**Who needs it, and why**
- Public hospitals, which buy by tender, want a self-driving delivery robot for meals and medicines, so that nurses stop walking to kitchen and pharmacy.
- It has two lockable compartments with powered doors, and a touch screen for standing staff.

**Load**
- 15 kg in all. Each compartment takes a box 210 mm wide, 260 deep and 230 high.
- Doors stay locked when power fails; a key opens them.
- A spilled 250 ml cup stays in the compartment.

**Size and mass**
- At most 480 mm wide, 550 long and 1,100 high.
- At most 55 kg empty.

**Driving**
- At least 1 m/s; ramps of 1 in 10; steps of 15 mm at lifts.
- Ten hours on a charge, driving half the time.
- It finds its way without changes to the building.

**Safety**
- From full speed, the emergency stop brings it to rest within 0.8 m, also down a ramp.
- Without power it holds on a ramp, yet one person can wheel it away.
- Standing, it isn't tipped by 50 N at 950 mm height.
- A closing door's edge presses with 15 N at most.

**Must mate with**
- Our present dock: two sprung contacts, 103 and 121 mm above the floor, plus on top, 29.4 V, 5 A.

**Upkeep**
- Wiped daily with hospital disinfectant.
- A hospital technician changes the battery in 15 minutes with hand tools.

**Volume and cost**
- 300 a year.
- Price aim €14,000. Tooling at most €200 a robot over the first three years.

**Our shop**
- We assemble and test in-house and have a small machine shop. Jobbing suppliers nearby do castings, plastics, printed parts, sheet work, extrusions, turned and milled parts, springs, rubber, coatings, harnesses and electronics.

---

**1. What the ramp and the load ask**

I budget 45 kg for the robot, so 60 kg loaded, or 589 N. On 1 in 10 it pulls downhill with about 60 N. Stopping at 1.2 m/s² down that ramp takes 60 × 1.2 + 60 = 132 N at the tyres. One floor may get the whole 15 kg.

**2. Two boxes in 480 mm: stack them**

Side by side, two 210 mm boxes leave 60 mm, and four open door leaves of 16 mm alone take 64. So the compartments stand one above the other, 318 mm apart. Battery, drive motors and most electronics go low, and the screen closes the top.

**3. Tyres that keep their grip at a sill**

Two driven wheels in the middle let the robot turn on the spot, with casters at both ends. Six wheels on a rigid frame would leave the tyres hanging at a 15 mm step. Sprung drive wheels would keep contact, but their grip would change with spring travel.

I put each drive wheel and its front caster on a rocker. The pivot lies 52 mm ahead of the tyre and 78 mm behind the trailing caster's contact, so the tyre takes 78/130 = 60% of the rocker's load, and the pair takes about half the robot's weight. A 15 mm step turns a rocker by asin(15/130) = 6.6°; it can swing 8.5° caster up and 7° down. The pivot is at axle height, 82.5 mm up, so thrust shifts load from caster to tyre, 36 × 82.5/130 = 23 N a wheel on the ramp, and braking shifts it the other way.

Both rockers turn on one 15.95 mm stainless shaft. A tyre's 147 N acts 64 mm outside the hanger: 9.4 N m, or 24 MPa.

**4. A body that mustn't nod when leaned on**

Free rockers let the body pitch. Stiff springs would cure that but unload the tyres at a step. So soft struts, 16 to 80 N each, only right the body, and a sprung solenoid bolt stands behind a fin on each rocker. Were the bolts drawn for all driving, an estimated 24 to 37 N at 950 mm would start a nod on the way; so the controller draws them only for sills and ramp ends, at a creep. With all weight on the front casters, and these swung fully forward, a bolt carries 295 × 118/122 = 285 N; it is rated for 1 kN.

Locked, the robot tips about caster contacts at least 130 mm from the axle. With its weight over the axle, that takes 441 × 130/950 = 60 N, empty.

**5. Wheels that drive, stop and hold**

Gearless 165 mm hub motors save a reducer.
- Speed: 140 rpm gives 1.2 m/s.
- Climbing, with 12 N for rolling: 72 × 0.0825/2 = 3 N m a wheel; rated 5.
- Stopping down the ramp: 5.4 N m; peak 12.
- Holding: a spring-applied 4 N m brake in each gives 2 × 4/0.0825 = 97 N against 60.

If power fails down a ramp, the brakes alone slow the robot by (97 − 60)/60 = 0.62 m/s². From 1.2 m/s that would take 1.2 m, so the controller keeps to 0.8 m/s down ramps: 0.8²/(2 × 0.62) = 0.52 m, plus the brakes' delay.

The stop button first brakes with the motors, then drops the drive relay. A held release button frees the brakes from a reserve battery, so a dead robot can be wheeled away.

**6. Doors beside people's hands**

A single leaf across a 210 mm box would sweep more than that into the corridor. A pair reaches 126 mm from its axes, at the price of four drives and four locks.

Shutting a leaf takes 0.5 N m for its opening spring, 0.3 for the foam and about 0.1 for the bushes. The motor's 0.6 N m, doubled by a flat belt, is limited to 1.1 at the leaf: 1.1/0.126 = 8.7 N at the edge. The hinge side is a round heel beside a fixed jamb; the gap stays under 3 mm.

A bolt drops behind a steel cam only when the leaf is shut, and needs no power to stay there. A key at the back draws a compartment's bolts by cable, and the springs pull the leaves ajar.

**7. A compartment that wipes clean**

Formed ABS liner halves have no holes in the load space, and a rubber section seals their joint. A bar 25 mm high dams the mouth of each floor; one of 8 mm would hold only 0.1 litre nose down on 1 in 10. Two glued runners 10 mm high carry the box, so that a spill runs under it. In a hard stop nose down, a slope of 0.1 + 1.2/9.81 = 0.22, the floor holds 295 × 25²/(2 × 0.22) mm³ = 0.42 litre, less 210 × 15²/(2 × 0.22) mm³ = 0.11 litre for the box and 0.02 for the runners. That leaves 0.29 litre for a cup of 0.25.

**8. Seeing low things, and touching last**

A lidar on the head would pass over chairs and bed legs. It sits in a 38 mm gap between base and cabinet and scans at 228 mm; four 14 mm spacers and the cable duct stand in its view. Two depth cameras cover what lies above and below that plane in front.

The bumper's 5 mm travel stops the robot only from √(2 × 1.2 × 0.005) = 0.11 m/s, so it is for docking and creeping.

**9. Weight low, plates above**

The bottom plate and caster bridges are steel. From the sensor deck up, the large plates are aluminium, to keep mass and height of the weight down; only the 3 mm cabinet deck is steel. With 150 N in the middle, a 4 mm compartment floor, taken as a strip 300 wide over 340 mm, sees 16 MPa.

**10. Covers with the tooling aim in view**

Moulding every cover would put large tools on plain shapes. Only six pieces are moulded: front frame, nose, head cover, scoop, screen housing and light strip. They have recesses, bosses or fine edges. Bumper, tail, flanks, side panels, rear cover and liners are vacuum formed, which asks for draft, generous radii and trimmed edges. One tool makes both flanks, and one makes all four liner halves.

**11. Power and leads**

The dock's 29.4 V suits seven lithium cells at 4.2 V. The pack holds 25.2 × 25 = 630 Wh. Computers, sensors, screen and lights take about 46 W with converter losses; brakes, rocker bolts and driving add about 16 W on average. That makes 62 W, or ten hours with no margin.

One cable trunk rises at the back. Wheel leads have a loop at each rocker, and no lead crosses a door hinge.

**Making**
- Sheet steel and aluminium: laser-cut, bent where needed; clinch nuts and studs replace welding.
- Rockers and acetal bumper guides: milled. Posts, shafts and pulleys: turned or faced from bar.
- Uprights: sawn from 20 mm T-slot extrusion.
- Cable duct and light channel: printed in PA12.
- Door stops, spill bars and box runners: routed from ABS sheet.
- Foam: die cut. Springs: coiled.
- Bought: hub motors, casters, gear motors, solenoid locks, dampers, batteries, sensors, computers, display.

**Assembly and service**
1. Fit rear casters, bumper and buffers to the bottom plate, then rockers, battery box and posts.
2. Lower the sensor deck with nose, lidar, cameras, locks and struts.
3. Slide in the lid with the electronics, then the battery; fit tail and flanks.
4. Set the cabinet deck on its four sockets, build and stack the compartments, and tension the belts.
5. Fit boards, front frame, head, side panels and rear cover; then test stop, brakes and doors.

For a battery change, four tail screws and two gate screws come out, all facing the rear. Two more free the electronics' lid, which slides out like a drawer once the leads at its rear are unplugged. With four set screws slackened and the trunk unplugged, the cabinet lifts off.

**Check against the brief**
- Size: met; 431 wide, 478 long over bumper and contacts, about 1,000 high.
- Mass: 45 kg budgeted; to be weighed.
- Payload: 15 kg on either floor, met by calculation.
- Box: met; 237 mm clear between open leaves, 248 high, 293 deep.
- Locked without power: met. Opened by key: to be tested, as the springs must turn the dead motors back.
- Spill: met by calculation; with the box in, 0.29 litre stays behind the bar in a hard stop nose down on 1 in 10. Sloshing in hard stops, with the box in: to be tested.
- Speed: met on the level, 1.2 m/s; down ramps the controller keeps it to 0.8 m/s, under the 1 m/s asked. That stays open: it takes stronger hub brakes, or the buyer's word on 0.8 m/s.
- Ramp: climbing and holding met by calculation.
- 15 mm step: the swing has room; climbing to be tested.
- Ten hours: missed. The estimated loads take 620 of a new battery's 630 Wh, which leaves nothing for wear or for the guesses in them.
- Finding its way by lidar and cameras: to be tested.
- Touch screen: 977 mm up and tilted 21° to the front; to be tried by standing staff.
- Emergency stop: 1.2²/(2 × 1.2) = 0.6 m on the level, and 0.8²/(2 × 1.2) = 0.27 m down a ramp. Down the ramp the grip isn't shown: with the loaded weight an estimated 0.4 m up, braking puts 132 × 400/130 = 406 N on the front casters, and the tyres' last 183 N need a grip of 0.72. The motors must brake more gently there, which is to be tested: 0.6 m/s² still stops it in 0.8²/(2 × 0.6) = 0.53 m.
- Wheeling away: met by calculation, with 12 N on the level and 72 N up the ramp, while the release button is held.
- 50 N push, standing: 60 N by calculation, a little less after 0.7° of play; to be tested, as it depends on where the weight lies. On a 1 in 10 ramp, with the empty weight an estimated 0.3 m up, it is 441 × (130 − 30)/950 = 46 N: the casters must move out, unless the buyer means level floors only.
- Door edge: 8.7 N from the motor, met; the moving leaf's impact to be tested.
- Dock: met; strips at 103 and 121 mm, plus on top.
- Disinfectant on ABS, polycarbonate and the acrylic sill lenses: to be tested; a plastic that crazes must be changed.
- Battery change in 15 minutes: to be tested.
- Price and tooling: not costed. Formed covers, shared tools and laser-cut sheet serve them. Before release I need a priced parts list, and tool quotes to set against 900 × €200 = €180,000.

Weak spots: at sills and ramp ends the rockers are free, and an estimated 24 to 37 N at 950 mm starts a damped nod; a 50 N push with the bolts drawn would tip it, as 8.5° of swing carries the weight 32 mm forward: 441 × (130 − 32)/950 = 45 N. Casters farther out must cure that too, which is to be tested. So is the tyres' grip with the bolts out, as the rockers then follow the floor only within their play. Stopping by the brakes alone down a ramp is to be tested too: until they grip, the ramp speeds the robot up by 60/60 = 1 m/s², so their delay may last 0.12 s at most: 0.8 × 0.12 + 0.12²/2 + 0.92²/(2 × 0.62) = 0.79 m.

**To be done next**

None of these points is in the model that follows, and all hold up its release.
1. Guarding people on the way is missed, as above 0.11 m/s only lidar and cameras do it: fit a safety-rated scanner that triggers the motors' quick stop. Its cost and room have to be worked out.
2. Enlarge the battery to 1.1 × 62 × 10/0.8 = 853 Wh, with a tenth added for the guesses in the load, plus 12.5 Wh for each watt that the scanner adds, for ten hours when worn to 80%; work out its size and weight, as it can grow only forward, by 54 mm up to the rocker shaft. With today's cells it needs 160 × 853/630 − 160 = 57 mm, even without the scanner, so it takes denser cells.
3. Move the casters out for the 50 N push, until their contacts stay at least 50 × 950/441 + 32 = 140 mm from the axle. The base must grow with them, within the 550 mm allowed.

design.py (build123d, millimetres) builds the pieces and their assembly, and ends with product, the parts list, where each made piece names the folder of its shop programs. Its other words: bodies: what moves as one, the first standing still; joins: how the copies of a body hold; joints: a tree, each at 0 in the pose drawn; stops: copies that meet at the end of a range; couples: gears, screws, belts and cables; followers: pushed along until they touch; rolls: how it runs on the floor; springs: their two ends; cables: drawn only; order: each copy with the way it comes from, and how far; show: about six seconds of the product at work; along: threaded on before the wire is fixed; carries: the load of its use; yearly: how many are made in a year; spec: the ratings, loads, sizes and flows of such a product; drives: what moves each axis; tools: tool points with their payload. Part 1 of 5:

FILE: design.py
"""Hospital delivery robot: two compartments with powered double doors on a six-wheel base. The front is -y."""

import math
from collections import namedtuple
from functools import cache

from build123d import *


def sin(degrees):
    return math.sin(math.radians(degrees))


def cos(degrees):
    return math.cos(math.radians(degrees))


def tan(degrees):
    return math.tan(math.radians(degrees))


def both(*points):
    """Each point and its mirror image across the robot's middle."""
    return [(side * x, *rest) for x, *rest in points for side in SIDES]


def corners(x, y):
    return both((x, -y), (x, y))


SIDES = (-1, 1)
ON_FLOOR = (Align.CENTER, Align.CENTER, Align.MIN)
CLEAR = {2: 2.4, 3: 3.4, 4: 4.5, 5: 5.5, 6: 6.6}  # clearance holes, ISO 273 medium
PITCH = {3: 0.5, 4: 0.7, 5: 0.8, 6: 1}
CLINCH_HOLE, STANDOFF_D, STUD_D, FRAME_STUD_D = {3: 4.2, 4: 5.4, 5: 6.4}, 4.2, 3, 4  # holes for self-clinching nuts, standoffs and studs
NUT_M3 = (5.5, 2.4)  # ISO 4032
WALL = 3  # formed and moulded covers
DRAFT = 3
RUN_OUT = 25  # how far a formed sheet runs on past its trim line

# ---- Cabinet covers
CAB_Z, HEAD_Z, TOP_Z = 250, 904, 972
FRONT_Y, FRONT_LEAN, BROW_R = -212, 5, 60
BACK_Y, SHOULDER_R = 215, 68
SEAM_X, SIDE_LEAN, SEAM = 185, 2, 1
EDGE_R, HEAD_DRAFT = 7, 2.5
PANEL_DEPTH, PANEL_BEVEL, PANEL_R = 22, 25, 30
FRAME_DEPTH, REAR_DEPTH = 36, 16  # side flanges
FIELD_W, FIELD_Z, FIELD_RISE = 220, (300, 800), 5  # raised field of the rear cover
VENT, VENT_PITCH = (60, 6), 12
REAR_VENTS = [(x, 835 + row * VENT_PITCH) for x in (-72, 0, 72) for row in range(4)]
RECESS_X, RECESS_Y, RECESS_Z = 142, -6, (3, 284)  # foot of a door recess, about its compartment
RECESS_FLARE, RECESS_TOP_SLOPE, RECESS_R, RECESS_EDGE_R, RECESS_LIP = (28, 18), 40, 8, 6, 1.2
SILL_LENGTH, SILL_H, SILL_T, SILL_DROP = (350, 326), 6, 1, 11
LAMP_XS, LAMP_DOT, LENS = (-10.5, -3.5, 3.5, 10.5), (5, 2.4), (30, 4.4)
LAMP_BOARD, LAMP_WINDOW, LAMP_PAD_T, LAMP_SOCKET_X = (66, 15), (58, 9), 3, 23

# ---- Head
POCKET_X, POCKET_Y, POCKET_Z, POCKET_R, POCKET_EDGE_R = 106, 40, 936, 14, 6
SCOOP_WALL, SCOOP_X, SCOOP_Y, SCOOP_Z, SCOOP_R = 2, 110, 50, 933, 18
HOOD_X, HOOD_Y, HOOD_H, HOOD_SLOPE = 42, (-143, -117), 10, 40
SLOT_X, SLOT_Y = (35, 29), (-141.5, -137)
SOUND_HOLE, SOUND_Y = (60, 12), -129
FLEX_HOLE, FLEX_Y = (30, 12), -35  # way for the display's cable
SCREEN, SCREEN_AT, SCREEN_TILT = (172, 108), (-53, 977), 21
POD, POD_R, POD_WALL, POD_EDGE_R, POD_Z = (202, 132), 10, 2.5, 3, 945
DISPLAY, DISPLAY_ROOM, GASKET_T = (181, 117, 4.5), 1, 1
POD_WINDOW = (SCREEN[0] + 2 * DISPLAY_ROOM, SCREEN[1] + 2 * DISPLAY_ROOM, 1)
POD_BOSSES, POD_BOSS_D, POD_BOSS_DEPTH = both((94, -12), (94, 38)), 6.4, 13
STAND_T, STAND_W, STAND_SPAN, STAND_FOOT, STAND_SCREW_X, STAND_FLEX_V, STAND_HOLE_D = 1.5, 120, (-25, 50), 19, 45, 15, 22
DISPLAY_PAD = (7, (170, 56, 3), (40, 32, 6))  # foam between display and stand takes the finger's push
BUTTON_XS, BUTTON_D, BUTTON_HOLE, BUTTON_NUT_D, BUTTON_ANGLE = (-70, 70, 120), 16, 16.2, 21, 45  # stop, start and brake release buttons on the shoulder
STAY_X, STAY_Y, STAY_LENGTH, STAY_SCREW_YS = (128, 150, 179), 30, 180, (-40, 100)

# ---- Base covers
BASE_Y, BASE_TOP, RETURN_Y = 230, 210, 165
NOSE_R, NOSE_CORNER_R, NOSE_Z, NOSE_DRAFT = 500, 10, 113, 0.6
BUMPER_Z, BUMPER_CORNER_R, BUMPER_LEAD = (28, 110), 14, 8  # pressed home, the bumper still stands ahead of nose and light strip
VEE = [(12, -219), (117, -186), (160, -204)]  # plan of the camera recess
VEE_FLOOR_Z, VEE_FLOOR_DRAFT, VEE_TOE = 174, 1.5, (126, -214)
CAMERA, CAMERA_ALONG, CAMERA_Z, CAMERA_WINDOW = (90, 25, 25), 56, 192, (82, 22)
CAMERA_SCREW_X = 22.5
LIGHT_PATH, LIGHT_BEND_R, LIGHT_W, LIGHT_SINK, LIGHT_T = [(136, 166), (165, 202), (176, 202)], (22, 9), 8, 1, 2.5
LIGHT_TIES = (-128, -64, 0, 64, 128)  # bridges behind the diffuser
TAPE_W, TAPE_T, TAPE_SHORT, TAPE_LEAD_X, CHANNEL_WALL, CHANNEL_DEPTH = 6, 1, 4, 30, 1, 2.5  # the LED tape faces forward from the floor of its channel
SONAR_Z, SONAR_D = 139, 14
NOSE_BOSS_X, NOSE_BOSS_ZS, NOSE_BOSS_Y = 150, (126, 150), -186
NOSE_RIB, NOSE_RIB_XS, NOSE_RIB_ZS = (1.5, 6), (16, 48, 80, 112), (116, 158)
FLANK_Y, FLANK_Z, FLANK_R, FLANK_SINK = 190, 32, 90, 5
TAIL_FLAT, TAIL_CORNER_Y, TAIL_BLEND_R = 112, 195, 120
TAIL_VENTS = [(x, 150 + row * VENT_PITCH) for x in (-36, 36) for row in range(3)]
DOCK_Z, DOCK_PLATE, DOCK_T, DOCK_WINDOW = 100, (92, 76), 2, (74, 60)
CONTACT, CONTACT_ZS, CONTACT_STUD_X = (64, 10, 2), (21, 3), 24  # about the dock plate
CONTACT_BLOCK, CONTACT_BLOCK_T = (72, 34, 4), 6  # on it the strips stand 3 beyond the main switch, and meet dock or wall first
DOCK_CAMERA_Z = 49
MAIN_SWITCH_AT, MAIN_SWITCH_HOLE, JACK_AT = (-14, -18), (19.2, 12.9), (18, -18)

# ---- Chassis
BOTTOM_Z, BOTTOM_T, BOTTOM_X, BOTTOM_Y = 32, 3, 187, 226
FLOOR_Z = BOTTOM_Z + BOTTOM_T
DECK_T, CAB_DECK_T, CAB_DECK_Z = 4, 3, 252
DECK_TOP = BASE_TOP + DECK_T
POST_D, CORNER_POSTS = 14, both((174, -186))
POSTS = [(0, -164)] + both((128, 48)) + CORNER_POSTS
DECK_SPACERS = both((150, -68), (150, 130))
# The cabinet stands in four sockets on the spacers. With their set screws slackened through the lidar's gap, it lifts off whole.
DECK_SOCKET, SOCKET_BORE, SOCKET_PILOT = (24, 17), (14.2, 11), 10
SPACER_GROOVE = (11, 5.2)
TRUNK_Y, TRUNK_SLOT, TRUNK_XS = 197, (52, 16), (-18, -11, -4, 4, 12, 19)
BRACKET_T, BRACKET_W = 2, 24
FLANK_BRACKET, FLANK_BRACKET_HOLE, FLANK_STAY = (46, 25), 38, (140, 56)  # in front, a stay reaches down past the caster's bay
FLANK_BRACKET_Y, TAIL_BRACKET_X = (94, 110), 80  # below and above; the battery passes between the tail's brackets

# ---- Casters
Caster = namedtuple("Caster", "x y height diameter width trail")
FRONT_CASTER, REAR_CASTER = Caster(112, -150, 100, 75, 22, 20), Caster(128, 152, 84, 63, 22, 21)
CASTER_PLATE, CASTER_SCREWS, CASTER_ROOM = (50, 50, 3), corners(19, 19), 55
TONGUE_T, TONGUE_W, TONGUE_END, TONGUE_SCREW_YS, TONGUE_TAP_DEPTH = 6, 52, -18, (-76, -28), 13
BRIDGE_T, BRIDGE_W, BRIDGE_FOOT, BRIDGE_BACK, BRIDGE_FLANGE = 4, 50, -84, 38, 10
BRIDGE_FOOT_SCREWS, BRIDGE_DECK_SCREWS = both((13, BRIDGE_FOOT + 8)), both((15, BRIDGE_FLANGE + 10))
BRIDGE_TOP = REAR_CASTER.height + BRIDGE_T
BRIDGE_CORNER = 8  # cut off the foot, so that the tyre passes it through the rocker's whole swing

# ---- Drive wheels and suspension
# Each drive wheel shares a rocker with a front caster. All six wheels keep the floor, and the tyres take half of robot and load.
WHEEL_D, WHEEL_W, TRACK = 165, 45, 350
WHEEL_WELL, CASTER_BAY, CASTER_BAY_R, CASTER_BAY_MOUTH = (147, 77), (FRONT_CASTER.x, FRONT_CASTER.y + 4), 62, 90
AXLE_D, AXLE_FLATS, AXLE_LENGTH, AXLE_SHOULDER = 15, 12, 62, 27
DRUM_D, STATOR_D, STATOR_W, BEARING = 126, 104, 22, (15, 32, 9)  # bearings 6002
BRAKE_D, BRAKE_Z = 73, (-4, 8)
ROCKER_X, ROCKER_Y, ROCKER_Z, ROCKER_SWING = 127, -52, WHEEL_D / 2, (-7, 8.5)  # the swing lets caster or tyre stand on a 20 mm step, which is taken at 0.3 m/s
CARRIER_T, CARRIER_Y, CARRIER_STEP, CARRIER_SOLE, CARRIER_TOP, CLAMP_GAP = 30, (-86, 23), (-42, -28), 63.6, FRONT_CASTER.height, 0.2
AXLE_SLOT = (AXLE_D + 0.2, AXLE_FLATS - CLAMP_GAP)
CARRIER_Z = WHEEL_D / 2 - AXLE_FLATS / 2 + CLAMP_GAP
CAP = (TRACK - 2 * AXLE_SHOULDER - 2 * ROCKER_X, 46, 8)  # a wheel is pushed home until its axle's shoulder meets the cap's edge
CAP_SCREWS, CAP_TAP_DEPTH, CAP_ACCESS_D = corners(7.5, 16), 14, 10
ROCKER_BUSH = (16, 18, 24, 12, 0.04)  # bore, H7 seat, flange, length, oversize
BUSH_FLANGE, LEAD_IN, ROCKER_PLAY, ROCKER_WASHER = 1, 0.4, 0.2, (25, 6.4, 1.5)
ROCKER_HANGER, ROCKER_HANGER_SCREWS, ROCKER_HANGER_TAP_DEPTH = (20, 30, BASE_TOP - FLOOR_Z), [(0, -8), (0, 8)], 12
ROCKER_HANGER_X = ROCKER_X - CARRIER_T / 2 - BUSH_FLANGE - ROCKER_HANGER[0] / 2
ROCKER_END = ROCKER_X + CARRIER_T / 2 + BUSH_FLANGE + ROCKER_PLAY
BUFFER, BUFFER_YS = (20, 25, 6), (-76, 0)  # they stand on the bottom plate, and end the swing under the carrier's nose and under the cap

# ---- Struts and rocker locks
# A spring on an oil damper stands over each caster tongue, and rights the body gently after a nod. It is soft, so that the tyres keep their grip at a step.
STRUT_Y, STRUT_GAP, STRUT_STROKE = -108, 0.3, 10  # the anvil screw is set to the gap on a level floor
DAMPER, DAMPER_ROD, DAMPER_FOOT, STRUT_NUT = (16, 60), (6, 46), (26, 4), (24, 8)  # ISO 4035 M16 x 1.5
STRUT_SPRING = dict(wire=2.5, outer=24, active_coils=5, free_length=40, fitted_length=38)  # 16 N each, 80 N at the end of the swing
NUT_M6, ANVIL_HEAD = (10, 5.2), 3.3  # ISO 4032, ISO 7380
ANVIL_Z = CARRIER_TOP + TONGUE_T + NUT_M6[1] + 1
STRUT_Z = ANVIL_Z + ANVIL_HEAD + STRUT_GAP
# A solenoid bolt under the deck springs out behind a fin on each rocker. Then the body can't nod, and the robot stands on its whole wheelbase.
# The bolts are drawn only for sills and ramp ends, at a creep. On a step they rest against the fins until the rockers are level.
FIN_T, FIN_X, FIN_TOP, FIN_W, FIN_FOOT, FIN_SHOULDER_Z = 3, 115, 207.5, (68, 24), 25, 190
FIN_PLAY, FIN_GAP = 1.5, 4.5  # behind the fin, 0.7 degrees for tyre wear and an uneven floor; and from its middle to the lock

# ---- Bumper plate and guides
# The bumper floats on four pins in short, loose bores: a low or one-sided blow tilts it about the far pins, and can't jam it.
# A rolled plate backs it from corner to corner. Its ends land on the sleeved corner posts before nose or light strip are touched.
BACKING_T, BACKING_Z, BACKING_ANGLE, POST_SLEEVE = 3, (37, 107), 21, (18, 13, 70)
BACKING_R, BUMPER_CENTRE = NOSE_R - WALL - BACKING_T, NOSE_R - BASE_Y - BUMPER_LEAD
BUMPER_TRAVEL, PAD, PAD_X, PAD_Y = 5, (44, 64), 42, -220
GUIDE, GUIDE_R, GUIDE_X, GUIDE_SCREWS, GUIDE_PILOT, GUIDE_PILOT_DEPTH = (36, 40, 70), 2, 34, [(-11, -12), (11, 12)], 3.3, 20
GUIDE_PIN, GUIDE_PIN_ZS, GUIDE_BORE, GUIDE_POCKET, GUIDE_HEAD_ROOM_D = (6, 25), (-23, 23), 6.8, (10, 13), 12
GUIDE_Y, GUIDE_Z, GUIDE_NECK = PAD_Y + BUMPER_TRAVEL + GUIDE[1] / 2, FLOOR_Z + GUIDE[2] / 2, GUIDE_PIN[1] - BUMPER_TRAVEL
BUMPER_SPRING = dict(wire=0.6, outer=9, active_coils=8, free_length=30, fitted_length=BUMPER_TRAVEL + GUIDE_POCKET[1])  # 3 N each
SWITCH, SWITCH_Y, SWITCH_SCREWS, SWITCH_PILOT, SWITCH_PILOT_DEPTH = (24, 16, 6.4), -10, both((8.5, 3)), 1.7, 9

# ---- Battery and electronics in the base
BATTERY, BATTERY_Y, BATTERY_PAD = (136, 160, 75), 96, (120, 30, 5)
BATTERY_PAD_T, BATTERY_GAP, BATTERY_PAD_Z = 6, 4, 36  # a pad at each end, squeezed by a third
BATTERY_MAT, BATTERY_MAT_T = (132, 152, 5), 1  # the pack slides on it, clear of the studs' heads
BOX_T, BOX_ROOM, BOX_X, BOX_END_H, BOX_EAR_Z = 2, (141, BATTERY[1] + 2 * BATTERY_GAP), 89, 54, (20, 72)
BOX_STUDS, GATE_Z, GATE_SCREWS = corners(50, 60), (20, 52), both((82, BATTERY_PAD_Z))
# The lid is a drawer. With the tail off and two screws out, it slides to the rear from under two pins, with all the electronics on it.
LID_Z = FLOOR_Z + BOX_T + BATTERY_MAT_T + BATTERY[2] + 2
LID_T, LID_Y, LID_EAR, LID_SCREWS = 3, (-149, 176), (15, 21), both((82, 66))
LID_PIN, LID_PINS, LID_SLOT = (7, 3.2, 11, 2.7), both((81, -68)), (7.4, 10)  # DIN 923 M5: shoulder and head
LID_TOP = LID_Z + LID_T
UNIT_FLANGE = 3.5
WHEEL_LEAD_D, LEAD_CLAMP_AT, LEAD_CLAMP_REACH, LEAD_CLAMP_T, LEAD_LOOP_Y = 6, (82, -20), 11.5, 1.2, 135
DRIVER, DRIVER_Y, DRIVER_SCREWS = (150, 97, 31), -100, corners(70, 42)
RESERVE, RESERVE_Y, RESERVE_SCREWS = (130, 24, 34), -35, both((60, 0))
NAV, NAV_Y, NAV_SCREWS = (128, 80, 34), 21, corners(59, 33)
POWER_BOARD, POWER_Y, POWER_SCREWS, POWER_STANDOFF = (170, 110), 120, corners(80, 50) + [(0, -50), (0, 50), (-80, 0), (80, 0)], 10
BOARD_T, BOARD_R, BOARD_HOLE = 1.6, 2, 3.2
FUSE_PEG, FUSE_PEG_D = (-52.6, 10), 2.4  # locates the drive fuse's holder
POWER_SOCKETS = {"battery": (-60, 26), "strips": (-70, 49), "socket": (-52, 49), "switch": (-26, 49), "stop": (-13, 49), "doors": (16, 49), "head": (32, 49), "release": (44, 49),
                 "driver": (-60, -40), "light": (79, 22), "nav": (66, -49), "sense": (14, -49), "reserve": (-26, -49), "rocker locks": (-13, -49), "brakes": (30, -49),
                 "left brake": (40, -49), "right brake": (51, -49)}
LIDAR_Y, LIDAR_D, LIDAR_Z, LIDAR_BASE_H, LIDAR_HEAD = -105, 76, 198, 18, (70, 22)
LIDAR_HOLE_D = LIDAR_D + 3  # a grommet seals it round the lidar
LIDAR_SCREWS, HANGER_T, LIDAR_HANGER, LIDAR_HANGER_SCREWS = corners(20, 20), 1.5, (42, 63, 60), corners(56, 20)

# ---- Compartments. Sizes are taken from the leaves' face and the top of the drive plate.
LEVEL_Z, LEVEL_PITCH, DOOR_Y, DOOR_STEP = 284, 318, -171, 28
DRIVE_T, PLATE_T, ROOM_H, SPACER_H, SPACER_D, UPRIGHT_TAP_DEPTH = 4, 3, 286, 25, 12, 16
UPRIGHT, UPRIGHT_X, UPRIGHT_YS, UPRIGHT_SLOT, UPRIGHT_BORE = 20, 170, (50, 300), (6.2, 1.8, 11, 6.1), 4.2  # 20 series T-slot
UPRIGHTS = both(*[(UPRIGHT_X, y) for y in UPRIGHT_YS])
SPACERS = [(x, y - DOOR_STEP) for x, y in UPRIGHTS]
PLATE_Y, PLATE_X = (-2, 330), 180
LINER_X, LINER_Y, LINER_WALL, LINER_R, LINER_CORNER_R = 150, 326, 2.5, 12, 24
LINER_JOINT, LINER_NOTCH, LINER_SEAL, LINER_SEAL_GRIP = 0.8, 19, (0.8, 8), 0.2  # an H-section seals the halves to each other
LINER_H = (ROOM_H - LINER_JOINT) / 2
PIVOT = (127, 7.5)
LEAF_X, LEAF_Z, SKIN_T = (0.75, PIVOT[0]), (7, 280), 2
PAN_T, PAN_DEPTH, PAN_FLANGE_X, PAN_END_X, LEAF_BACK_T = 1.5, 12, 120.5, 131.2, 2
LEAF_T = SKIN_T + PAN_DEPTH + LEAF_BACK_T
HEEL_R, HEEL_WALL, HEEL_TAIL = LEAF_T - PIVOT[1], 1.5, 5  # a leaf's heel is round about its axis: the gap at the jamb stays under 3, and takes no finger
JAMB_X, JAMB_T = 135.5, 4
MOUTH_GASKET = (1.5, (294, ROOM_H + 6, 10), (283, ROOM_H - 2 * LINER_WALL, 8))  # squeezed by a third, it seals liner and jambs to the front frame
STOP_BAR, SEAL, SEAL_T, SEAL_SQUEEZE = 8, (276, 8), 8, 2  # bars run from wall to wall; their foam cushions the shut leaves
SPILL_H = 25  # the floor's bar is higher, and keeps a spilled cup in, also in a hard stop down a ramp
RUNNER, RUNNER_AT = (250, 12, 10), (50, 175)  # the box stands on two runners, and a spill runs under it
STOP_Y = LEAF_T + SEAL_T - SEAL_SQUEEZE  # skinned urethane foam, 6 kPa at this squeeze: 0.3 N m on a leaf
SHAFT_D, SHAFT_FLATS, JOURNAL_D, JOURNAL_FLAT, SHAFT_Z = 12, (-4, 2), 9.95, 3, (-26, 291)
JOURNAL_LEAD_IN = 1.5
LEAF_MID, STUD_PITCH, END_PLAY = sum(LEAF_Z) / 2, 58, 0.4
STUD_ZS, STUD_HOLE = [LEAF_MID + k * STUD_PITCH for k in range(-2, 3)], 3.2
SHAFT_COLLARS = (BUSH_FLANGE, ROOM_H - BUSH_FLANGE - END_PLAY)
DOOR_BUSH = (10, 12, 18, 5, 0.08)  # bore, H7 seat, flange, length, oversize; the shaft's collars keep it in
DOOR_SWING = 90

# ---- Door drives
MOTOR_AT, MOTOR_D, MOTOR_LENGTH, MOTOR_PILOT, MOTOR_SHAFT_D, MOTOR_LEAD_Y, LEAD_HOLE_D = (172, 110), 28, 78, 14, 6, 160, 13
MOTOR_SCREWS = [(11 * cos(a), 11 * sin(a)) for a in range(45, 360, 90)]
MOUNT, MOUNT_T, MOUNT_SCREWS, MOUNT_NOTCH = (30, 78, 3), 3, [(0, -31), (0, 23)], 29  # with a side panel off, motor and pulley come out on their mount
MOUNT_SLIDE = (8, 2)  # in its slots the mount goes forward to take the belt, and back to tension it
MOTOR_SHAFT_LENGTH = 25
BELT_Z, BELT_W, BELT_T, PULLEY_FLANGE = -20, 8, 1, (2, 1.5)
LARGE_PULLEY = dict(track=40, hub=20, bore=10, top=-12.5, screw=4, screw_z=BELT_Z)
SMALL_PULLEY = dict(track=20, hub=16, bore=MOTOR_SHAFT_D, top=-7, screw=3, screw_z=-10.5)
CAM_Z, CAM_T, CAM_R, CAM_PLAY = LARGE_PULLEY["top"], 6, (17, 28), 0.03
LOCK_ANGLE = 165  # the lock's own switch says 'shut'; from there the motor's encoder counts
PIN_R, PIN_ANGLE, PIN_D, PIN_LENGTH = 33, 10, 7.1, 12  # the pin that stops an open leaf is an M5 clinch standoff
ARM_ANGLE = PIN_ANGLE - math.degrees(math.asin(PIN_D / 2 / PIN_R)) - DOOR_SWING
CAM_TABS = [(LOCK_ANGLE - DOOR_SWING - 10, LOCK_ANGLE, CAM_R[1]), (ARM_ANGLE - 40, ARM_ANGLE, PIN_R + 3)]
# A spring pulls each leaf open with 0.5 N m. When the key draws the bolts, it turns the dead motor back until the leaf stands ajar and can be gripped.
CAM_EAR, CAM_EAR_D, CAM_EAR_HOLE, ANCHOR, ANCHOR_D = (23, 5), 10, 4, (95, 90), 6  # ear and anchor by radius and angle
LEAF_SPRING = dict(wire=1, outer=9, active_coils=40, free_length=54, fitted_length=86.5, initial_tension=4)  # its hooks reach on into ear and anchor: 96 long and 22 N with the leaf shut
BOLT_D, BOLT_LENGTH, BOLT_TIP, BOLT_STROKE, BOLT_MARGIN = 6, 30, 23, 6, 0.1
LOCK_R, LOCK_BODY, LOCK_SCREWS = (30, 63), (14, 16.5), [(45, -12.5), (57, -12.5)]  # a lock is screwed to its block from the front, and is changed with the front frame off
LOCK_BLOCK, LOCK_BLOCK_R, LOCK_BLOCK_SCREWS = (36, 12, LOCK_BODY[1]), 51, both((13, 0))
RELEASES = [(-60, 272), (60, 586)]  # key locks in the rear cover, whose cables draw a compartment's bolts without power
DOOR_BOARD, DOOR_BOARD_SCREWS, DOOR_STANDOFF = (110, 84), corners(50, 37), 8  # both boards stand behind the lower liner
DOOR_BOARD_AT, DOOR_BOARD_RISE, BOARD_BRACKET, BOARD_BRACKET_HOLE, DOOR_LEAD_Y = (85, 166), 78, (21, 122), 14, 190
DOOR_SOCKETS = {"lock": (17, -36), "encoder": (48, -18), "motor": (48, 12), "bus": (22, 35), "lamp": (0, -36)}

# ---- Brackets of the cabinet covers and units in the head
PANEL_BRACKET, PANEL_BRACKET_HOLE, PANEL_BRACKET_W = (23, 22), (16, 15), 20
FRAME_FIX_DEPTH, REAR_FIX_X, SIDE_BRACKET_ZS, SIDE_BRACKET_TAB = 22, 135, (380, 830), (20, 40)
PEG_LENGTHS, PEG_SLOT, PEG_HOLE = (16, 12), 11, 6  # the lower pegs enter first and set a panel's height; the upper ones find slots
COMPUTER, COMPUTER_AT, COMPUTER_SCREWS = (130, 85, 24), (-50, 95), corners(60, 35)
RADIO, RADIO_AT, RADIO_SCREWS = (80, 60, 20), (82, 85), both((35, 0))
SPEAKER, SPEAKERS, SPEAKER_SCREWS = (84, 32, 18), both((46, -108)), both((37.5, 0))
ANTENNA, ANTENNAS = (70, 18, 0.6), both((72, 125))
TOP_PLATE_Z = LEVEL_Z + LEVEL_PITCH + ROOM_H + PLATE_T


def seam_x(z):
    return SEAM_X - (z - CAB_Z) * tan(SIDE_LEAN)


def panel_x(z):
    """The inner face of a side panel or flank."""
    return seam_x(z) + SEAM + (PANEL_DEPTH - WALL) / cos(SIDE_LEAN)


def front_y(z):
    return FRONT_Y + (z - CAB_Z) * tan(FRONT_LEAN)


def up_front(z):
    """How far a height lies up the leaning front."""
    return (z - CAB_Z) / cos(FRONT_LEAN)


def nose_y(x, inset=0):
    return NOSE_R - BASE_Y - math.sqrt((NOSE_R - inset) ** 2 - x * x)


# ---- Frames of reference
LEVELS = [Pos(0, DOOR_Y + k * DOOR_STEP, LEVEL_Z + k * LEVEL_PITCH) for k in range(2)]
FRONT = Pos(0, FRONT_Y, CAB_Z) * Rot(90 - FRONT_LEAN, 0, 0)
PANELS = {s: Plane((s * (SEAM_X + SEAM), 0, CAB_Z), (0, s, 0), (s * cos(SIDE_LEAN), 0, sin(SIDE_LEAN))).location for s in SIDES}
POD_FRAME = Pos(0, *SCREEN_AT) * Rot(SCREEN_TILT, 0, 0)
DOCK = Plane((0, BASE_Y, DOCK_Z), (-1, 0, 0), (0, 1, 0)).location
VEE_ANGLE = math.degrees(math.atan2(VEE[1][1] - VEE[0][1], VEE[1][0] - VEE[0][0]))
CAMERAS = [Pos(s * VEE[0][0], VEE[0][1], CAMERA_Z) * Rot(0, 0, s * VEE_ANGLE) * Pos(s * CAMERA_ALONG, WALL, 0) for s in SIDES]
BUTTONS = [Pos(x, BACK_Y - SHOULDER_R, TOP_Z - SHOULDER_R) * Rot(-BUTTON_ANGLE, 0, 0) * Pos(0, 0, SHOULDER_R) for x in BUTTON_XS]
RELEASE_SEATS = [Pos(x, BACK_Y + FIELD_RISE * (z > FIELD_Z[0]), z) * Rot(-90, 0, 0) for x, z in RELEASES]
SILL_VS = [up_front(level.position.Z - SILL_DROP) for level in LEVELS]
REAR_FIX_ZS = (CAB_DECK_Z + CAB_DECK_T, LEVEL_Z + ROOM_H + PLATE_T, TOP_PLATE_Z)  # the plates that carry front frame and rear cover


def at(location, x=0, y=0, z=0):
    """Where a point of a placed piece lies."""
    return tuple((location * Pos(x, y, z)).position)


def flange_plane(side, inset=0):
    """A side flange of the front frame, with its normal outward."""
    up = Vector(-side * tan(SIDE_LEAN) * cos(FRONT_LEAN), 1, 0).normalized()
    out = Vector(side * up.Y, -side * up.X, 0) * cos(DRAFT) + Vector(0, 0, sin(DRAFT))
    return Plane((FRONT * Plane((side * SEAM_X, 0, 0), up, out).location)).offset(-inset)


def bracket_seat(outer_face, y, z, standing):
    """Place of an angle bracket whose foot lies on a plate at height z and whose tab lies on a cover's inner face."""
    n, o = outer_face.z_dir, outer_face.origin
    heel_z = z if standing else z + BRACKET_T
    heel = (o.X - (n.Y * (y - o.Y) + n.Z * (heel_z - o.Z)) / n.X, y, heel_z)
    return Plane(heel, Vector(-n.X, -n.Y, 0), (0, 0, 1 if standing else -1)).location


FRAME_TAB_LEAN = math.degrees(math.asin(flange_plane(1).z_dir.Z))
FRAME_TABS = [90 - FRAME_TAB_LEAN, 90 + FRAME_TAB_LEAN, 90 + FRAME_TAB_LEAN]
FRAME_SEATS = [[bracket_seat(flange_plane(s, WALL), front_y(z) + FRAME_FIX_DEPTH, z, k == 0) for s in SIDES] for k, z in enumerate(REAR_FIX_ZS)]
REAR_SEATS = [[Plane((s * REAR_FIX_X, BACK_Y - WALL, z + BRACKET_T * (k > 0)), (0, -1, 0), (0, 0, -1 if k else 1)).location for s in SIDES] for k, z in enumerate(REAR_FIX_ZS)]
FLANK_SEATS = [[Plane((s * panel_x(z), y, z), (-s, 0, 0), (0, 0, up)).location for s in SIDES]
               for y, z, up in ((FLANK_BRACKET_Y[0], FLOOR_Z, 1), (FLANK_BRACKET_Y[1], BASE_TOP, -1), (-FLANK_BRACKET_Y[1], BASE_TOP, -1))]
FLANK_FOOT_HOLES = [[(FLANK_BRACKET_HOLE, y) for y in ys] for ys in ([0], [0], [-18, 18])]
TAIL_SEATS = [[Plane((s * TAIL_BRACKET_X, BASE_Y - WALL, z), (0, -1, 0), (0, 0, up)).location for s in SIDES] for z, up in ((FLOOR_Z, 1), (BASE_TOP, -1))]
NOSE_SEATS = [Plane((s * NOSE_BOSS_X, NOSE_BOSS_Y, BASE_TOP), (0, 1, 0), (0, 0, -1)).location for s in SIDES]
CAMERA_SEATS = [camera * Plane((0, CAMERA[1], BASE_TOP - CAMERA_Z), (0, 1, 0), (0, 0, -1)).location for camera in CAMERAS]
BOARD_WALLS = [Plane((way * DOOR_BOARD_AT[0], DOOR_BOARD_AT[1], z), (0, 1, 0), (0, 0, way)).location for z, way in ((REAR_FIX_ZS[0], 1), (LEVEL_Z + ROOM_H, -1))]
BOARD_SEATS = [[wall * Pos(0, x, 0) for x, y in DOOR_BOARD_SCREWS[:2]] for wall in BOARD_WALLS]
DOOR_BOARDS = [wall * Plane((DOOR_STANDOFF, 0, DOOR_BOARD_RISE), (0, 1, 0), (1, 0, 0)).location for wall in BOARD_WALLS]
NOSE_FOOT_HOLES, CAMERA_FOOT_HOLES = [(15, 0), (29, 0)], [(14, -8), (14, 8)]
ROCKER_LOCKS = [Pos(s * (FIN_X + FIN_GAP - LOCK_R[0]), ROCKER_Y + FIN_W[1] / 2 + FIN_PLAY + BOLT_D / 2, BASE_TOP) * Rot(0, 0, 180 * (s < 0)) for s in SIDES]


def on_tab(angle, height, across=0, depth=0):
    """A spot on the outer face of an angle bracket's tab, with z outward."""
    return Rot(0, -angle, 0) * Pos(height, across, depth)


def lock_block_seat(lock, side):
    """On one side of a lock."""
    return lock * Pos(LOCK_BLOCK_R, side * (LOCK_BODY[0] + LOCK_BLOCK[1]) / 2)


def under(seats, x, y=0):
    """Where the holes of brackets' feet fall, in plan."""
    return [at(seat, x, y)[:2] for seat in seats]


FRAME_SCREWS = [seat * on_tab(angle, PANEL_BRACKET_HOLE[1], depth=WALL) for seats, angle in zip(FRAME_SEATS, FRAME_TABS) for seat in seats]
REAR_SCREWS = [seat * on_tab(90, PANEL_BRACKET_HOLE[1], depth=WALL) for seats in REAR_SEATS for seat in seats]
TAIL_SCREWS = [seat * on_tab(90, PANEL_BRACKET_HOLE[1], depth=WALL) for seats in TAIL_SEATS for seat in seats]
STAND_ENDS = [at(POD_FRAME, 0, v, -POD_BOSS_DEPTH - STAND_T / 2)[1:] for v in STAND_SPAN]
STAND_SCREWS = both(*[(STAND_SCREW_X, y + way * (STAND_FOOT - 7)) for (y, z), way in zip(STAND_ENDS, SIDES)])


# ======== Sketches and features that many pieces share


def outline(points, radius=0, inset=0):
    """A polygon, moved in by inset, with its corners rounded: one radius, or one for each corner."""
    if sum(a[0] * b[1] - a[1] * b[0] for a, b in zip(points, points[1:] + points[:1])) < 0:
        points, radius = points[::-1], radius[::-1] if isinstance(radius, list) else radius
    moved = []
    for before, here, after in zip(points[-1:] + points[:-1], points, points[1:] + points[:1]):
        a, b = (Vector(here) - Vector(before)).normalized(), (Vector(after) - Vector(here)).normalized()
        moved.append(Vector(here) + Vector(-a.Y - b.Y, a.X + b.X) * (inset / (1 + a.dot(b))))
    with BuildSketch(mode=Mode.PRIVATE) as sketch:
        Polygon(*moved, align=None)
        for corner, r in zip(moved, radius if isinstance(radius, list) else [radius] * len(moved)):
            if r > 0:
                fillet(sketch.vertices().sort_by_distance(corner)[0], r)
    return sketch.sketch


def symmetric(half):
    """The whole outline from its right half."""
    return list(half) + [(-x, y) for x, y in half[::-1]]


def strip(points, thickness, radius):
    """A band of even thickness along a line of straights and bends; radius is the middle line's, or one for each bend."""
    points = [Vector(point) for point in points]
    ways = [(b - a).normalized() for a, b in zip(points, points[1:])]
    aside = lambda way, side: Vector(-way.Y, way.X) * (side * thickness / 2)
    with BuildSketch(mode=Mode.PRIVATE) as sketch:
        with BuildLine():
            for side in SIDES:
                here = points[0] + aside(ways[0], side)
                for corner, come, go, r in zip(points[1:], ways, ways[1:], radius if isinstance(radius, list) else [radius] * len(ways)):
                    cut = r * tan(come.get_angle(go) / 2)
                    straight = Line(here, corner - come * cut + aside(come, side))
                    here = TangentArc(straight @ 1, corner + go * cut + aside(go, side), tangent=come) @ 1
                Line(here, points[-1] + aside(ways[-1], side))
            for end, way in ((points[0], ways[0]), (points[-1], ways[-1])):
                Line(*[end + aside(way, side) for side in SIDES])
        make_face()
    return sketch.sketch


def fold(points, thickness, width, plane=Plane.XZ):
    """Bent sheet, about its middle line; the inside radius is one thickness."""
    extrude(plane * strip(points, thickness, 1.5 * thickness), amount=width / 2, both=True)


def bore(spots, diameter, depth=None, plane=Plane.XY, taper=0):
    """Holes into a plane; without a depth, right through the piece."""
    with BuildSketch(plane, mode=Mode.PRIVATE) as sketch:
        with Locations(*[tuple(spot) for spot in spots]):
            Circle(diameter / 2)
    extrude(plane * sketch.sketch_local, amount=depth or 400, dir=-plane.z_dir, both=not depth, taper=taper, mode=Mode.SUBTRACT)


def drill(location, diameter, depth):
    """A blind hole down a location's z, ending in the drill's point."""
    point = diameter / 2 / tan(59)
    with Locations(location):
        Cylinder(diameter / 2, depth, align=(Align.CENTER, Align.CENTER, Align.MAX), mode=Mode.SUBTRACT)
    with Locations(location * Pos(0, 0, -depth) * Rot(180, 0, 0)):
        Cone(diameter / 2, 0, point, align=ON_FLOOR, mode=Mode.SUBTRACT)


def tapped_hole(mouth, size, depth):
    drill(mouth, size, depth)
    drill(mouth, size - PITCH[size], depth + 4)


def turned(profile):
    """A body of revolution about z from (radius, z) points."""
    return revolve(Plane.XZ * outline(list(profile)), Axis.Z)


def block(x, y, z, mode=Mode.ADD):
    """A box between two values on each axis."""
    with Locations((x[0], y[0], z[0])):
        return Box(x[1] - x[0], y[1] - y[0], z[1] - z[0], align=Align.MIN, mode=mode)


def slots(spots, size):
    with BuildSketch(mode=Mode.PRIVATE) as sketch:
        with Locations(*spots):
            SlotOverall(*size)
    return sketch.sketch


def rim_of(part, tool):
    """The edges along which a cut has just broken through the part's outside."""
    cut = [f for f in part.faces() if tool.distance_to(f.position_at(0.5, 0.5)) < 1e-4 and all(tool.distance_to(e @ 0.5) < 1e-4 for e in f.edges())]
    edges = [e for f in cut for e in f.edges()]
    return [e for e in edges if sum(e.is_same(other) for other in edges) == 1]


# ======== Covers. Each *_form gives the outer body, or with an inset the hollow: the core, or the tool that the sheet is drawn over.


def door_recess(flare, inset):
    reach, (low, high) = 50, RECESS_Z
    with BuildPart(mode=Mode.PRIVATE) as recess:
        plan = symmetric([(RECESS_X, RECESS_Y), (RECESS_X + reach * tan(flare), RECESS_Y - reach)])
        extrude(outline(plan, inset=-inset), amount=2 * ROOM_H, both=True)
        side = [(RECESS_Y + 10, low), (RECESS_Y + 10, high - 10 * tan(RECESS_TOP_SLOPE)), (RECESS_Y - 2 * reach, high + 2 * reach * tan(RECESS_TOP_SLOPE)), (RECESS_Y - 2 * reach, low)]
        extrude(Plane.YZ * outline(side, inset=-inset), amount=2 * RECESS_X, both=True, mode=Mode.INTERSECT)
        fillet([e for e in recess.edges() if abs((e % 0).Y) > 0.1], RECESS_R + inset)
        if inset:
            fillet(recess.faces().sort_by(Axis.Y)[-1].edges(), inset)
    return recess.part


def band_form(length, depth, inset, narrower=0):
    """A tapering tray with rounded side flanges, its face at z = 0."""
    taper = (SEAM_X - seam_x(HEAD_Z - SEAM / 2)) / length
    ends = (-RUN_OUT - inset, length + RUN_OUT + inset)
    with BuildPart(mode=Mode.PRIVATE) as tray:
        face = outline(symmetric([(SEAM_X - narrower - v * taper, v) for v in ends]), inset=inset * (1 / cos(DRAFT) - tan(DRAFT)))
        extrude(Plane.XY.offset(-inset) * face, amount=-depth - RUN_OUT, taper=-DRAFT)
        fillet(tray.faces().sort_by(Axis.Z)[-1].edges().filter_by(Axis.X, reverse=True), EDGE_R - inset)
    return tray.part


FRAME_LENGTH = up_front(HEAD_Z - SEAM / 2)


@cache
def frame_form(inset=0):
    with BuildPart(mode=Mode.PRIVATE) as form:
        add(band_form(FRAME_LENGTH, FRAME_DEPTH, inset))
        for level, flare in zip(LEVELS, RECESS_FLARE):
            add(FRONT.inverse() * level * door_recess(flare, inset), mode=Mode.SUBTRACT)
        face = form.faces().filter_by(Plane.XY).sort_by(Axis.Z)[-1]
        fillet([e for wire in face.inner_wires() for e in wire.edges()], RECESS_EDGE_R - inset)
    return form.part


def door_windows():
    with BuildSketch(mode=Mode.PRIVATE) as windows:
        for level in LEVELS:
            low, high = (at(FRONT.inverse() * level, 0, RECESS_Y, z)[1] for z in RECESS_Z)
            with Locations((0, (low + high) / 2)):
                RectangleRounded(2 * (RECESS_X - RECESS_LIP), high - low - 2 * RECESS_LIP, RECESS_R + 1)
    return windows.sketch


def lens_slots():
    return slots([(0, v) for v in SILL_VS], (LENS[0] + 0.2, LENS[1] + 0.2))


def make_front_frame(drilled=True):
    with BuildPart() as frame:
        add(frame_form())
        extrude(Plane.YZ * outline([(0, 1), (0, 0), (FRAME_DEPTH * tan(1), -FRAME_DEPTH), (FRAME_LENGTH - FRAME_DEPTH * tan(1), -FRAME_DEPTH), (FRAME_LENGTH, 0), (FRAME_LENGTH, 1)]),
                amount=2 * SEAM_X, both=True, mode=Mode.INTERSECT)
        add(frame_form(WALL), mode=Mode.SUBTRACT)
        extrude(door_windows(), amount=-FRAME_DEPTH, taper=-0.6, mode=Mode.SUBTRACT)
        extrude(lens_slots(), amount=-2 * WALL, mode=Mode.SUBTRACT)
        if drilled:
            with Locations(*[FRONT.inverse() * screw for screw in FRAME_SCREWS]):
                Cylinder(CLEAR[4] / 2, 4 * WALL, mode=Mode.SUBTRACT)
    return frame.part


REAR = Plane((0, BACK_Y, CAB_Z), (-1, 0, 0), (0, 1, 0)).location
REAR_LENGTH = HEAD_Z - SEAM / 2 - CAB_Z


@cache
def rear_form(inset=0):
    with BuildPart(mode=Mode.PRIVATE) as form:
        add(band_form(REAR_LENGTH, REAR_DEPTH, inset, narrower=REAR_DEPTH * tan(DRAFT)))
        shrink = inset * tan(15)
        with BuildSketch(Plane.XY.offset(-inset)):
            with Locations((0, sum(FIELD_Z) / 2 - CAB_Z)):
                RectangleRounded(FIELD_W - 2 * shrink, FIELD_Z[1] - FIELD_Z[0] - 2 * shrink, 30 - shrink)
        extrude(amount=FIELD_RISE, taper=60)
        fillet(form.faces().sort_by(Axis.Z)[-1].edges(), 12 - inset)
    return form.part


def rear_openings():
    with BuildSketch(mode=Mode.PRIVATE) as openings:
        add(slots([(x, z - CAB_Z) for x, z in REAR_VENTS], VENT))
        with Locations(*[(-x, z - CAB_Z) for x, z in RELEASES]):
            Circle(BUTTON_HOLE / 2)
        with Locations(*[at(REAR.inverse() * screw)[:2] for screw in REAR_SCREWS]):
            Circle(CLEAR[4] / 2)
    return openings.sketch


def make_rear_cover():
    with BuildPart() as cover:
        add(rear_form())
        block((-250, 250), (0, REAR_LENGTH), (-REAR_DEPTH, FIELD_RISE + 1), Mode.INTERSECT)
        add(rear_form(WALL), mode=Mode.SUBTRACT)
        extrude(rear_openings(), amount=WALL + FIELD_RISE, both=True, mode=Mode.SUBTRACT)
    return cover.part


def dish_form(points, radii, depth, inset):
    """A shallow dish over a rim at z = 0, with a bevelled edge that rolls into its face."""
    below = 10
    shift = inset / cos(PANEL_BEVEL) - below * tan(PANEL_BEVEL)
    with BuildPart(mode=Mode.PRIVATE) as dish:
        extrude(Plane.XY.offset(-below) * outline(points, [r - shift for r in radii], shift), amount=depth + below - inset, taper=PANEL_BEVEL)
        fillet(dish.faces().sort_by(Axis.Z)[-1].edges(), PANEL_R - inset)
    return dish.part


@cache
def panel_form(inset=0):
    low, high = CAB_Z - 70, TOP_Z
    side = [(front_y(low), low), (BACK_Y, low), (BACK_Y, high), (front_y(high), high)]
    return dish_form([(y, up_side(z)) for y, z in side], [45, 45, SHOULDER_R, BROW_R], PANEL_DEPTH, inset)


def make_right_panel():
    with BuildPart() as panel:
        add(panel_form())
        block((-300, 300), (0, TOP_Z), (0, 2 * PANEL_DEPTH), Mode.INTERSECT)
        add(panel_form(WALL), mode=Mode.SUBTRACT)
    return panel.part


def make_left_panel():
    with BuildPart() as panel:
        add(make_right_panel())
        mirror(about=Plane.YZ, mode=Mode.REPLACE)
    return panel.part


def up_side(z):
    """How far a height lies up the leaning side."""
    return (z - CAB_Z) / cos(SIDE_LEAN)


@cache
def flank_form(inset=0):
    side = symmetric([(FLANK_Y, up_side(-FLANK_SINK)), (FLANK_Y, up_side(BASE_TOP + 60))])
    return dish_form(side, [FLANK_R, 45, 45, FLANK_R], PANEL_DEPTH, inset)


def make_flank():
    with BuildPart() as flank:
        add(flank_form())
        block((-300, 300), (up_side(FLANK_Z), up_side(BASE_TOP - SEAM)), (0, 2 * PANEL_DEPTH), Mode.INTERSECT)
        add(flank_form(WALL), mode=Mode.SUBTRACT)
    return flank.part


def head_pocket(inset):
    """The hollow that the screen lies in, open to the front and the top."""
    high = TOP_Z + 20
    lean = (high - POCKET_Z) * tan(DRAFT)
    with BuildPart(mode=Mode.PRIVATE) as pocket:
        extrude(Plane.XZ * outline(symmetric([(POCKET_X, POCKET_Z), (POCKET_X + lean, high)]), inset=-inset), amount=300, both=True)
        side = [(-200, POCKET_Z - 20), (POCKET_Y - 20 * tan(DRAFT), POCKET_Z - 20), (POCKET_Y + lean + 20 * tan(DRAFT), high + 20), (-200, high + 20)]
        extrude(Plane.YZ * outline(side, inset=-inset), amount=300, both=True, mode=Mode.INTERSECT)
        fillet([e for e in pocket.edges() if e.center().Z < high - 10 and e.center().Y > -150], POCKET_R + inset)
    return pocket.part


@cache
def head_form(inset=0):
    low = HEAD_Z - RUN_OUT
    with BuildPart(mode=Mode.PRIVATE) as form:
        side = [(front_y(low), low), (BACK_Y, low), (BACK_Y, TOP_Z), (front_y(TOP_Z), TOP_Z)]
        extrude(Plane.YZ * outline(side, [0, 0, SHOULDER_R - inset, BROW_R - inset], inset), amount=SEAM_X, both=True)
        across = symmetric([(seam_x(HEAD_Z) - (z - HEAD_Z) * tan(HEAD_DRAFT), z) for z in (low - 20, TOP_Z + 20)])
        extrude(Plane.XZ * outline(across, inset=inset), amount=300, both=True, mode=Mode.INTERSECT)
        flanks = form.faces().sort_by(Axis.X)
        fillet([e for f in (flanks[0], flanks[-1]) for e in f.edges() if e.center().Z > low + WALL + 1], EDGE_R - inset)
        pocket = head_pocket(inset)
        add(pocket, mode=Mode.SUBTRACT)
        fillet(rim_of(form.part, pocket), POCKET_EDGE_R - inset)
    return form.part


def head_openings():
    with BuildSketch(mode=Mode.PRIVATE) as openings:
        add(slots([(0, FLEX_Y)], FLEX_HOLE))
        with Locations(*STAND_SCREWS):
            Circle(CLEAR[3] / 2)
    return openings.sketch


def make_head_cover(drilled=True):
    with BuildPart() as cover:
        add(head_form())
        block((-250, 250), (-250, 250), (HEAD_Z, TOP_Z + 1), Mode.INTERSECT)
        add(head_form(WALL), mode=Mode.SUBTRACT)
        extrude(Plane.XY.offset(POCKET_Z) * (head_openings() + slots([(0, SOUND_Y)], SOUND_HOLE)), amount=2 * WALL, both=True, mode=Mode.SUBTRACT)
        if drilled:
            with Locations(*BUTTONS):
                Cylinder(BUTTON_HOLE / 2, 4 * WALL, mode=Mode.SUBTRACT)
    return cover.part

def hood(inset=0):
    """The raised brow over the sound slot."""
    low = POCKET_Z + SCOOP_WALL - 1 - inset * 1.5
    top = POCKET_Z + SCOOP_WALL + HOOD_H - inset
    grow = (POCKET_Z + SCOOP_WALL - low) * tan(HOOD_SLOPE) - inset / cos(HOOD_SLOPE)
    with BuildPart(mode=Mode.PRIVATE) as brow:
        extrude(Plane.XY.offset(low) * outline(symmetric([(HOOD_X, y) for y in HOOD_Y]), inset=-grow), amount=top - low, taper=HOOD_SLOPE)
        fillet([e for e in brow.edges() if e.center().Z > low + 0.1], 4 - inset)
    return brow.part


@cache
def scoop_form():
    with BuildPart(mode=Mode.PRIVATE) as form:
        add(head_form(-SCOOP_WALL))
        add(hood())
    return form.part


def make_scoop():
    with BuildPart() as scoop:
        front = symmetric([(SCOOP_X, SCOOP_Z), (SCOOP_X + 60 * tan(1), SCOOP_Z + 60)])
        extrude(Plane.XZ * outline(front, [SCOOP_R, 0, 0, SCOOP_R]), amount=300, both=True)
        extrude(outline(symmetric([(SCOOP_X + 1, -200), (SCOOP_X + 1, SCOOP_Y)]), [0, SCOOP_R, SCOOP_R, 0]), amount=2 * TOP_Z, mode=Mode.INTERSECT)
        add(scoop_form(), mode=Mode.INTERSECT)
        add(head_form(), mode=Mode.SUBTRACT)
        add(hood(SCOOP_WALL), mode=Mode.SUBTRACT)
        extrude(Plane.XY.offset(POCKET_Z - 1) * outline(symmetric(list(zip(SLOT_X, SLOT_Y)))), amount=HOOD_H + 2 * SCOOP_WALL, taper=1, mode=Mode.SUBTRACT)
        extrude(Plane.XY.offset(POCKET_Z) * head_openings(), amount=2 * WALL, both=True, mode=Mode.SUBTRACT)
    return scoop.part


POD_RIM = Plane(POD_FRAME.inverse() * Pos(0, 0, POD_Z))


def pod_form(inset=0):
    with BuildPart(mode=Mode.PRIVATE) as form:
        with BuildSketch(Plane.XY.offset(-inset)):
            RectangleRounded(POD[0] - 2 * inset, POD[1] - 2 * inset, POD_R - inset)
        extrude(amount=-80, taper=-1.1)
        fillet(form.faces().sort_by(Axis.Z)[-1].edges(), max(POD_EDGE_R - inset, 1))
    return form.part


def make_screen_housing():
    with BuildPart() as housing:
        add(pod_form())
        add(pod_form(POD_WALL), mode=Mode.SUBTRACT)
        split(bisect_by=POD_RIM, keep=Keep.TOP)
        with BuildSketch(Plane.XY.offset(-POD_BOSS_DEPTH)):
            for x, y in POD_BOSSES:
                with Locations((x + math.copysign(1.2, x), y)):
                    SlotOverall(POD_BOSS_D + 2, POD_BOSS_D - 0.4)
        extrude(amount=POD_BOSS_DEPTH - POD_WALL + 0.5, taper=-0.75)
        bore(POD_BOSSES, 2.4, POD_BOSS_DEPTH - POD_WALL, Plane((0, 0, -POD_BOSS_DEPTH), (-1, 0, 0), (0, 0, -1)), taper=0.6)
        with BuildSketch():
            RectangleRounded(*POD_WINDOW)
        extrude(amount=-POD_WALL - 1, mode=Mode.SUBTRACT)
    return housing.part


def end_form(plan, way, heights, corner_r, inset):
    """An end of the base: its plan drawn up, cut to the leaning sides, with the corners rounded."""
    with BuildPart(mode=Mode.PRIVATE) as form:
        extrude(Plane.XY.offset(heights[0] - RUN_OUT) * plan, amount=heights[1] - heights[0] + 2 * RUN_OUT)
        split(bisect_by=Plane((0, way * (RETURN_Y - RUN_OUT), 0), z_dir=(0, way, 0)), keep=Keep.TOP)
        for s in SIDES:
            split(bisect_by=Plane((s * SEAM_X, way * RETURN_Y, CAB_Z), z_dir=(s, way * tan(DRAFT), tan(SIDE_LEAN))).offset(-inset), keep=Keep.BOTTOM)
        uprights = [e for e in form.edges() if e.length > heights[1] - heights[0] and abs((e % 0.5).Z) > 0.9]
        fillet([e for e in uprights if abs(e.center().X) > SEAM_X - 10 and way * e.center().Y > RETURN_Y], corner_r - inset)
    return form.part


def nose_plan(inset=0):
    with BuildSketch(mode=Mode.PRIVATE) as plan:
        with Locations((0, NOSE_R - BASE_Y)):
            Circle(NOSE_R - inset)
    return plan.sketch


def bumper_form(inset=0):
    return end_form(Pos(0, -BUMPER_LEAD) * nose_plan(inset), -1, BUMPER_Z, BUMPER_CORNER_R, inset)


def make_bumper():
    with BuildPart() as bumper:
        add(bumper_form())
        block((-250, 250), (-250, -RETURN_Y), BUMPER_Z, Mode.INTERSECT)
        add(bumper_form(WALL), mode=Mode.SUBTRACT)
    return bumper.part


def make_bumper_plate():
    with BuildPart() as plate:
        with BuildSketch(Plane.XY.offset(BACKING_Z[0])):
            with Locations((0, BUMPER_CENTRE)):
                Circle(BACKING_R + BACKING_T)
                Circle(BACKING_R, mode=Mode.SUBTRACT)
                Polygon((0, 0), *both((2 * NOSE_R * tan(BACKING_ANGLE), -2 * NOSE_R)), align=None, mode=Mode.INTERSECT)
        extrude(amount=BACKING_Z[1] - BACKING_Z[0])
    return plate.part


def tail_plan(inset=0):
    beyond = (2 * SEAM_X - TAIL_FLAT, 2 * TAIL_CORNER_Y - BASE_Y)
    radii = [0, 0, TAIL_BLEND_R - inset]
    return outline(symmetric([(beyond[0], 0), beyond, (TAIL_FLAT, BASE_Y)]), radii + radii[::-1], inset)


def tail_form(inset=0):
    return end_form(tail_plan(inset), 1, (BUMPER_Z[0], BASE_TOP), NOSE_CORNER_R, inset)


def tail_openings():
    with BuildSketch(mode=Mode.PRIVATE) as openings:
        add(slots(TAIL_VENTS, VENT))
        with Locations((0, DOCK_Z)):
            RectangleRounded(*DOCK_WINDOW, 5)
        with Locations((0, DOCK_CAMERA_Z)):
            Circle(SONAR_D / 2)
        with Locations(*[at(screw)[::2] for screw in TAIL_SCREWS]):
            Circle(CLEAR[4] / 2)
    return openings.sketch


def make_tail():
    with BuildPart() as tail:
        add(tail_form())
        block((-250, 250), (RETURN_Y, 250), (BUMPER_Z[0], BASE_TOP - SEAM / 2), Mode.INTERSECT)
        add(tail_form(WALL), mode=Mode.SUBTRACT)
        extrude(Plane.XZ.offset(-BASE_Y) * tail_openings(), amount=2 * WALL, both=True, mode=Mode.SUBTRACT)
    return tail.part


def camera_recess(inset=0):
    """The hollow over the light strip: a floor, two cheeks, and a vee for the cameras."""
    (x0, y0), (x1, y1), (x2, y2) = VEE
    floor_at = lambda x, y: Vector(x, y, VEE_FLOOR_Z + (y + BASE_Y) * tan(VEE_FLOOR_DRAFT))
    with BuildPart(mode=Mode.PRIVATE) as recess:
        plan = symmetric(VEE[:2] + [(2 * x2 - x1, 2 * y2 - y1), (2 * x2 - x1, -260)])
        extrude(Plane.XY.offset(NOSE_Z) * outline(plan, inset=-inset), amount=BASE_TOP)
        split(bisect_by=Plane(floor_at(0, 0), z_dir=(0, -sin(VEE_FLOOR_DRAFT), cos(VEE_FLOOR_DRAFT))).offset(-inset), keep=Keep.TOP)
        for s in SIDES:
            heel, toe, tip = floor_at(s * (x1 - 1), y1), floor_at(s * VEE_TOE[0], VEE_TOE[1]), Vector(s * (x2 - 3), y2, BASE_TOP)
            split(bisect_by=Plane(heel, z_dir=(toe - heel).cross(tip - heel) * s).offset(-inset), keep=Keep.TOP)
    return recess.part


def light_band(width, shorter=0):
    """The light strip's outline, seen from the front."""
    half = LIGHT_PATH[:-1] + [(LIGHT_PATH[-1][0] - shorter, LIGHT_PATH[-1][1])]
    return strip([(-x, z) for x, z in half[::-1]] + half, width, [*LIGHT_BEND_R[::-1], *LIGHT_BEND_R])


def on_nose(sketch, outer, inner):
    """A front view cut from the layer that lies between two depths under the nose's face."""
    with BuildPart(mode=Mode.PRIVATE) as layer:
        extrude(Plane.XZ.offset(RETURN_Y) * sketch, amount=100)
        with Locations((0, NOSE_R - BASE_Y, 0)):
            Cylinder(NOSE_R - outer, 600, mode=Mode.INTERSECT)
            Cylinder(NOSE_R - inner, 600, mode=Mode.SUBTRACT)
    return layer.part


@cache
def nose_form():
    rise = 100 * tan(NOSE_DRAFT)
    with BuildPart(mode=Mode.PRIVATE) as form:
        add(end_form(nose_plan(), -1, (NOSE_Z, BASE_TOP), NOSE_CORNER_R, 0))
        side = [(-RETURN_Y, NOSE_Z), (-RETURN_Y, BASE_TOP), (-RETURN_Y - 100, BASE_TOP - rise), (-RETURN_Y - 100, NOSE_Z + rise)]
        extrude(Plane.YZ * outline(side), amount=250, both=True, mode=Mode.INTERSECT)
        add(camera_recess(), mode=Mode.SUBTRACT)
        add(on_nose(light_band(LIGHT_W + 0.4, -0.2), -5, LIGHT_SINK), mode=Mode.SUBTRACT)
    return form.part


def make_nose():
    with BuildPart(mode=Mode.PRIVATE) as room:
        add(end_form(nose_plan(WALL), -1, (NOSE_Z, BASE_TOP), NOSE_CORNER_R, WALL))
        add(camera_recess(WALL), mode=Mode.SUBTRACT)
        bosses = both(*[(NOSE_BOSS_X, z) for z in NOSE_BOSS_ZS])
        with BuildSketch(Plane.XZ.offset(-NOSE_BOSS_Y)):
            with Locations(*bosses):
                Circle(3.4)
        extrude(amount=25, taper=-0.75, mode=Mode.SUBTRACT)
        for x, z in both(*[(x, sum(NOSE_RIB_ZS) / 2) for x in NOSE_RIB_XS]):  # ribs
            with BuildSketch(Plane.XZ.offset(-nose_y(x, WALL) - NOSE_RIB[1])):
                with Locations((x, z)):
                    Rectangle(NOSE_RIB[0], NOSE_RIB_ZS[1] - NOSE_RIB_ZS[0])
            extrude(amount=NOSE_RIB[1] + 1, taper=-1, mode=Mode.SUBTRACT)
    with BuildPart() as nose:
        add(nose_form())
        add(room.part, mode=Mode.SUBTRACT)
        bore(bosses, 2.9, 17, Plane((0, NOSE_BOSS_Y, 0), (-1, 0, 0), (0, 1, 0)), taper=0.6)
        with BuildSketch(mode=Mode.PRIVATE) as windows:
            add(light_band(LIGHT_W / 2, 5))
            with Locations(*[(x, LIGHT_PATH[0][1]) for x in LIGHT_TIES]):
                Rectangle(4, 3 * LIGHT_W, mode=Mode.SUBTRACT)
            with Locations((0, SONAR_Z)):
                Circle(SONAR_D / 2)
        add(on_nose(windows.sketch, -1, WALL + 0.1), mode=Mode.SUBTRACT)
        for camera in CAMERAS:
            x, y, z = at(camera, 0, -WALL / 2)
            with BuildSketch(Plane.XZ.offset(-y - 20)):
                with Locations((x, z)):
                    RectangleRounded(CAMERA_WINDOW[0] + 0.6, CAMERA_WINDOW[1] + 0.6, 6)
            extrude(amount=36, taper=1, mode=Mode.SUBTRACT)
    return nose.part


def make_light_strip():
    with BuildPart() as diffuser:
        add(on_nose(light_band(LIGHT_W), LIGHT_SINK - LIGHT_T, LIGHT_SINK))
    return diffuser.part
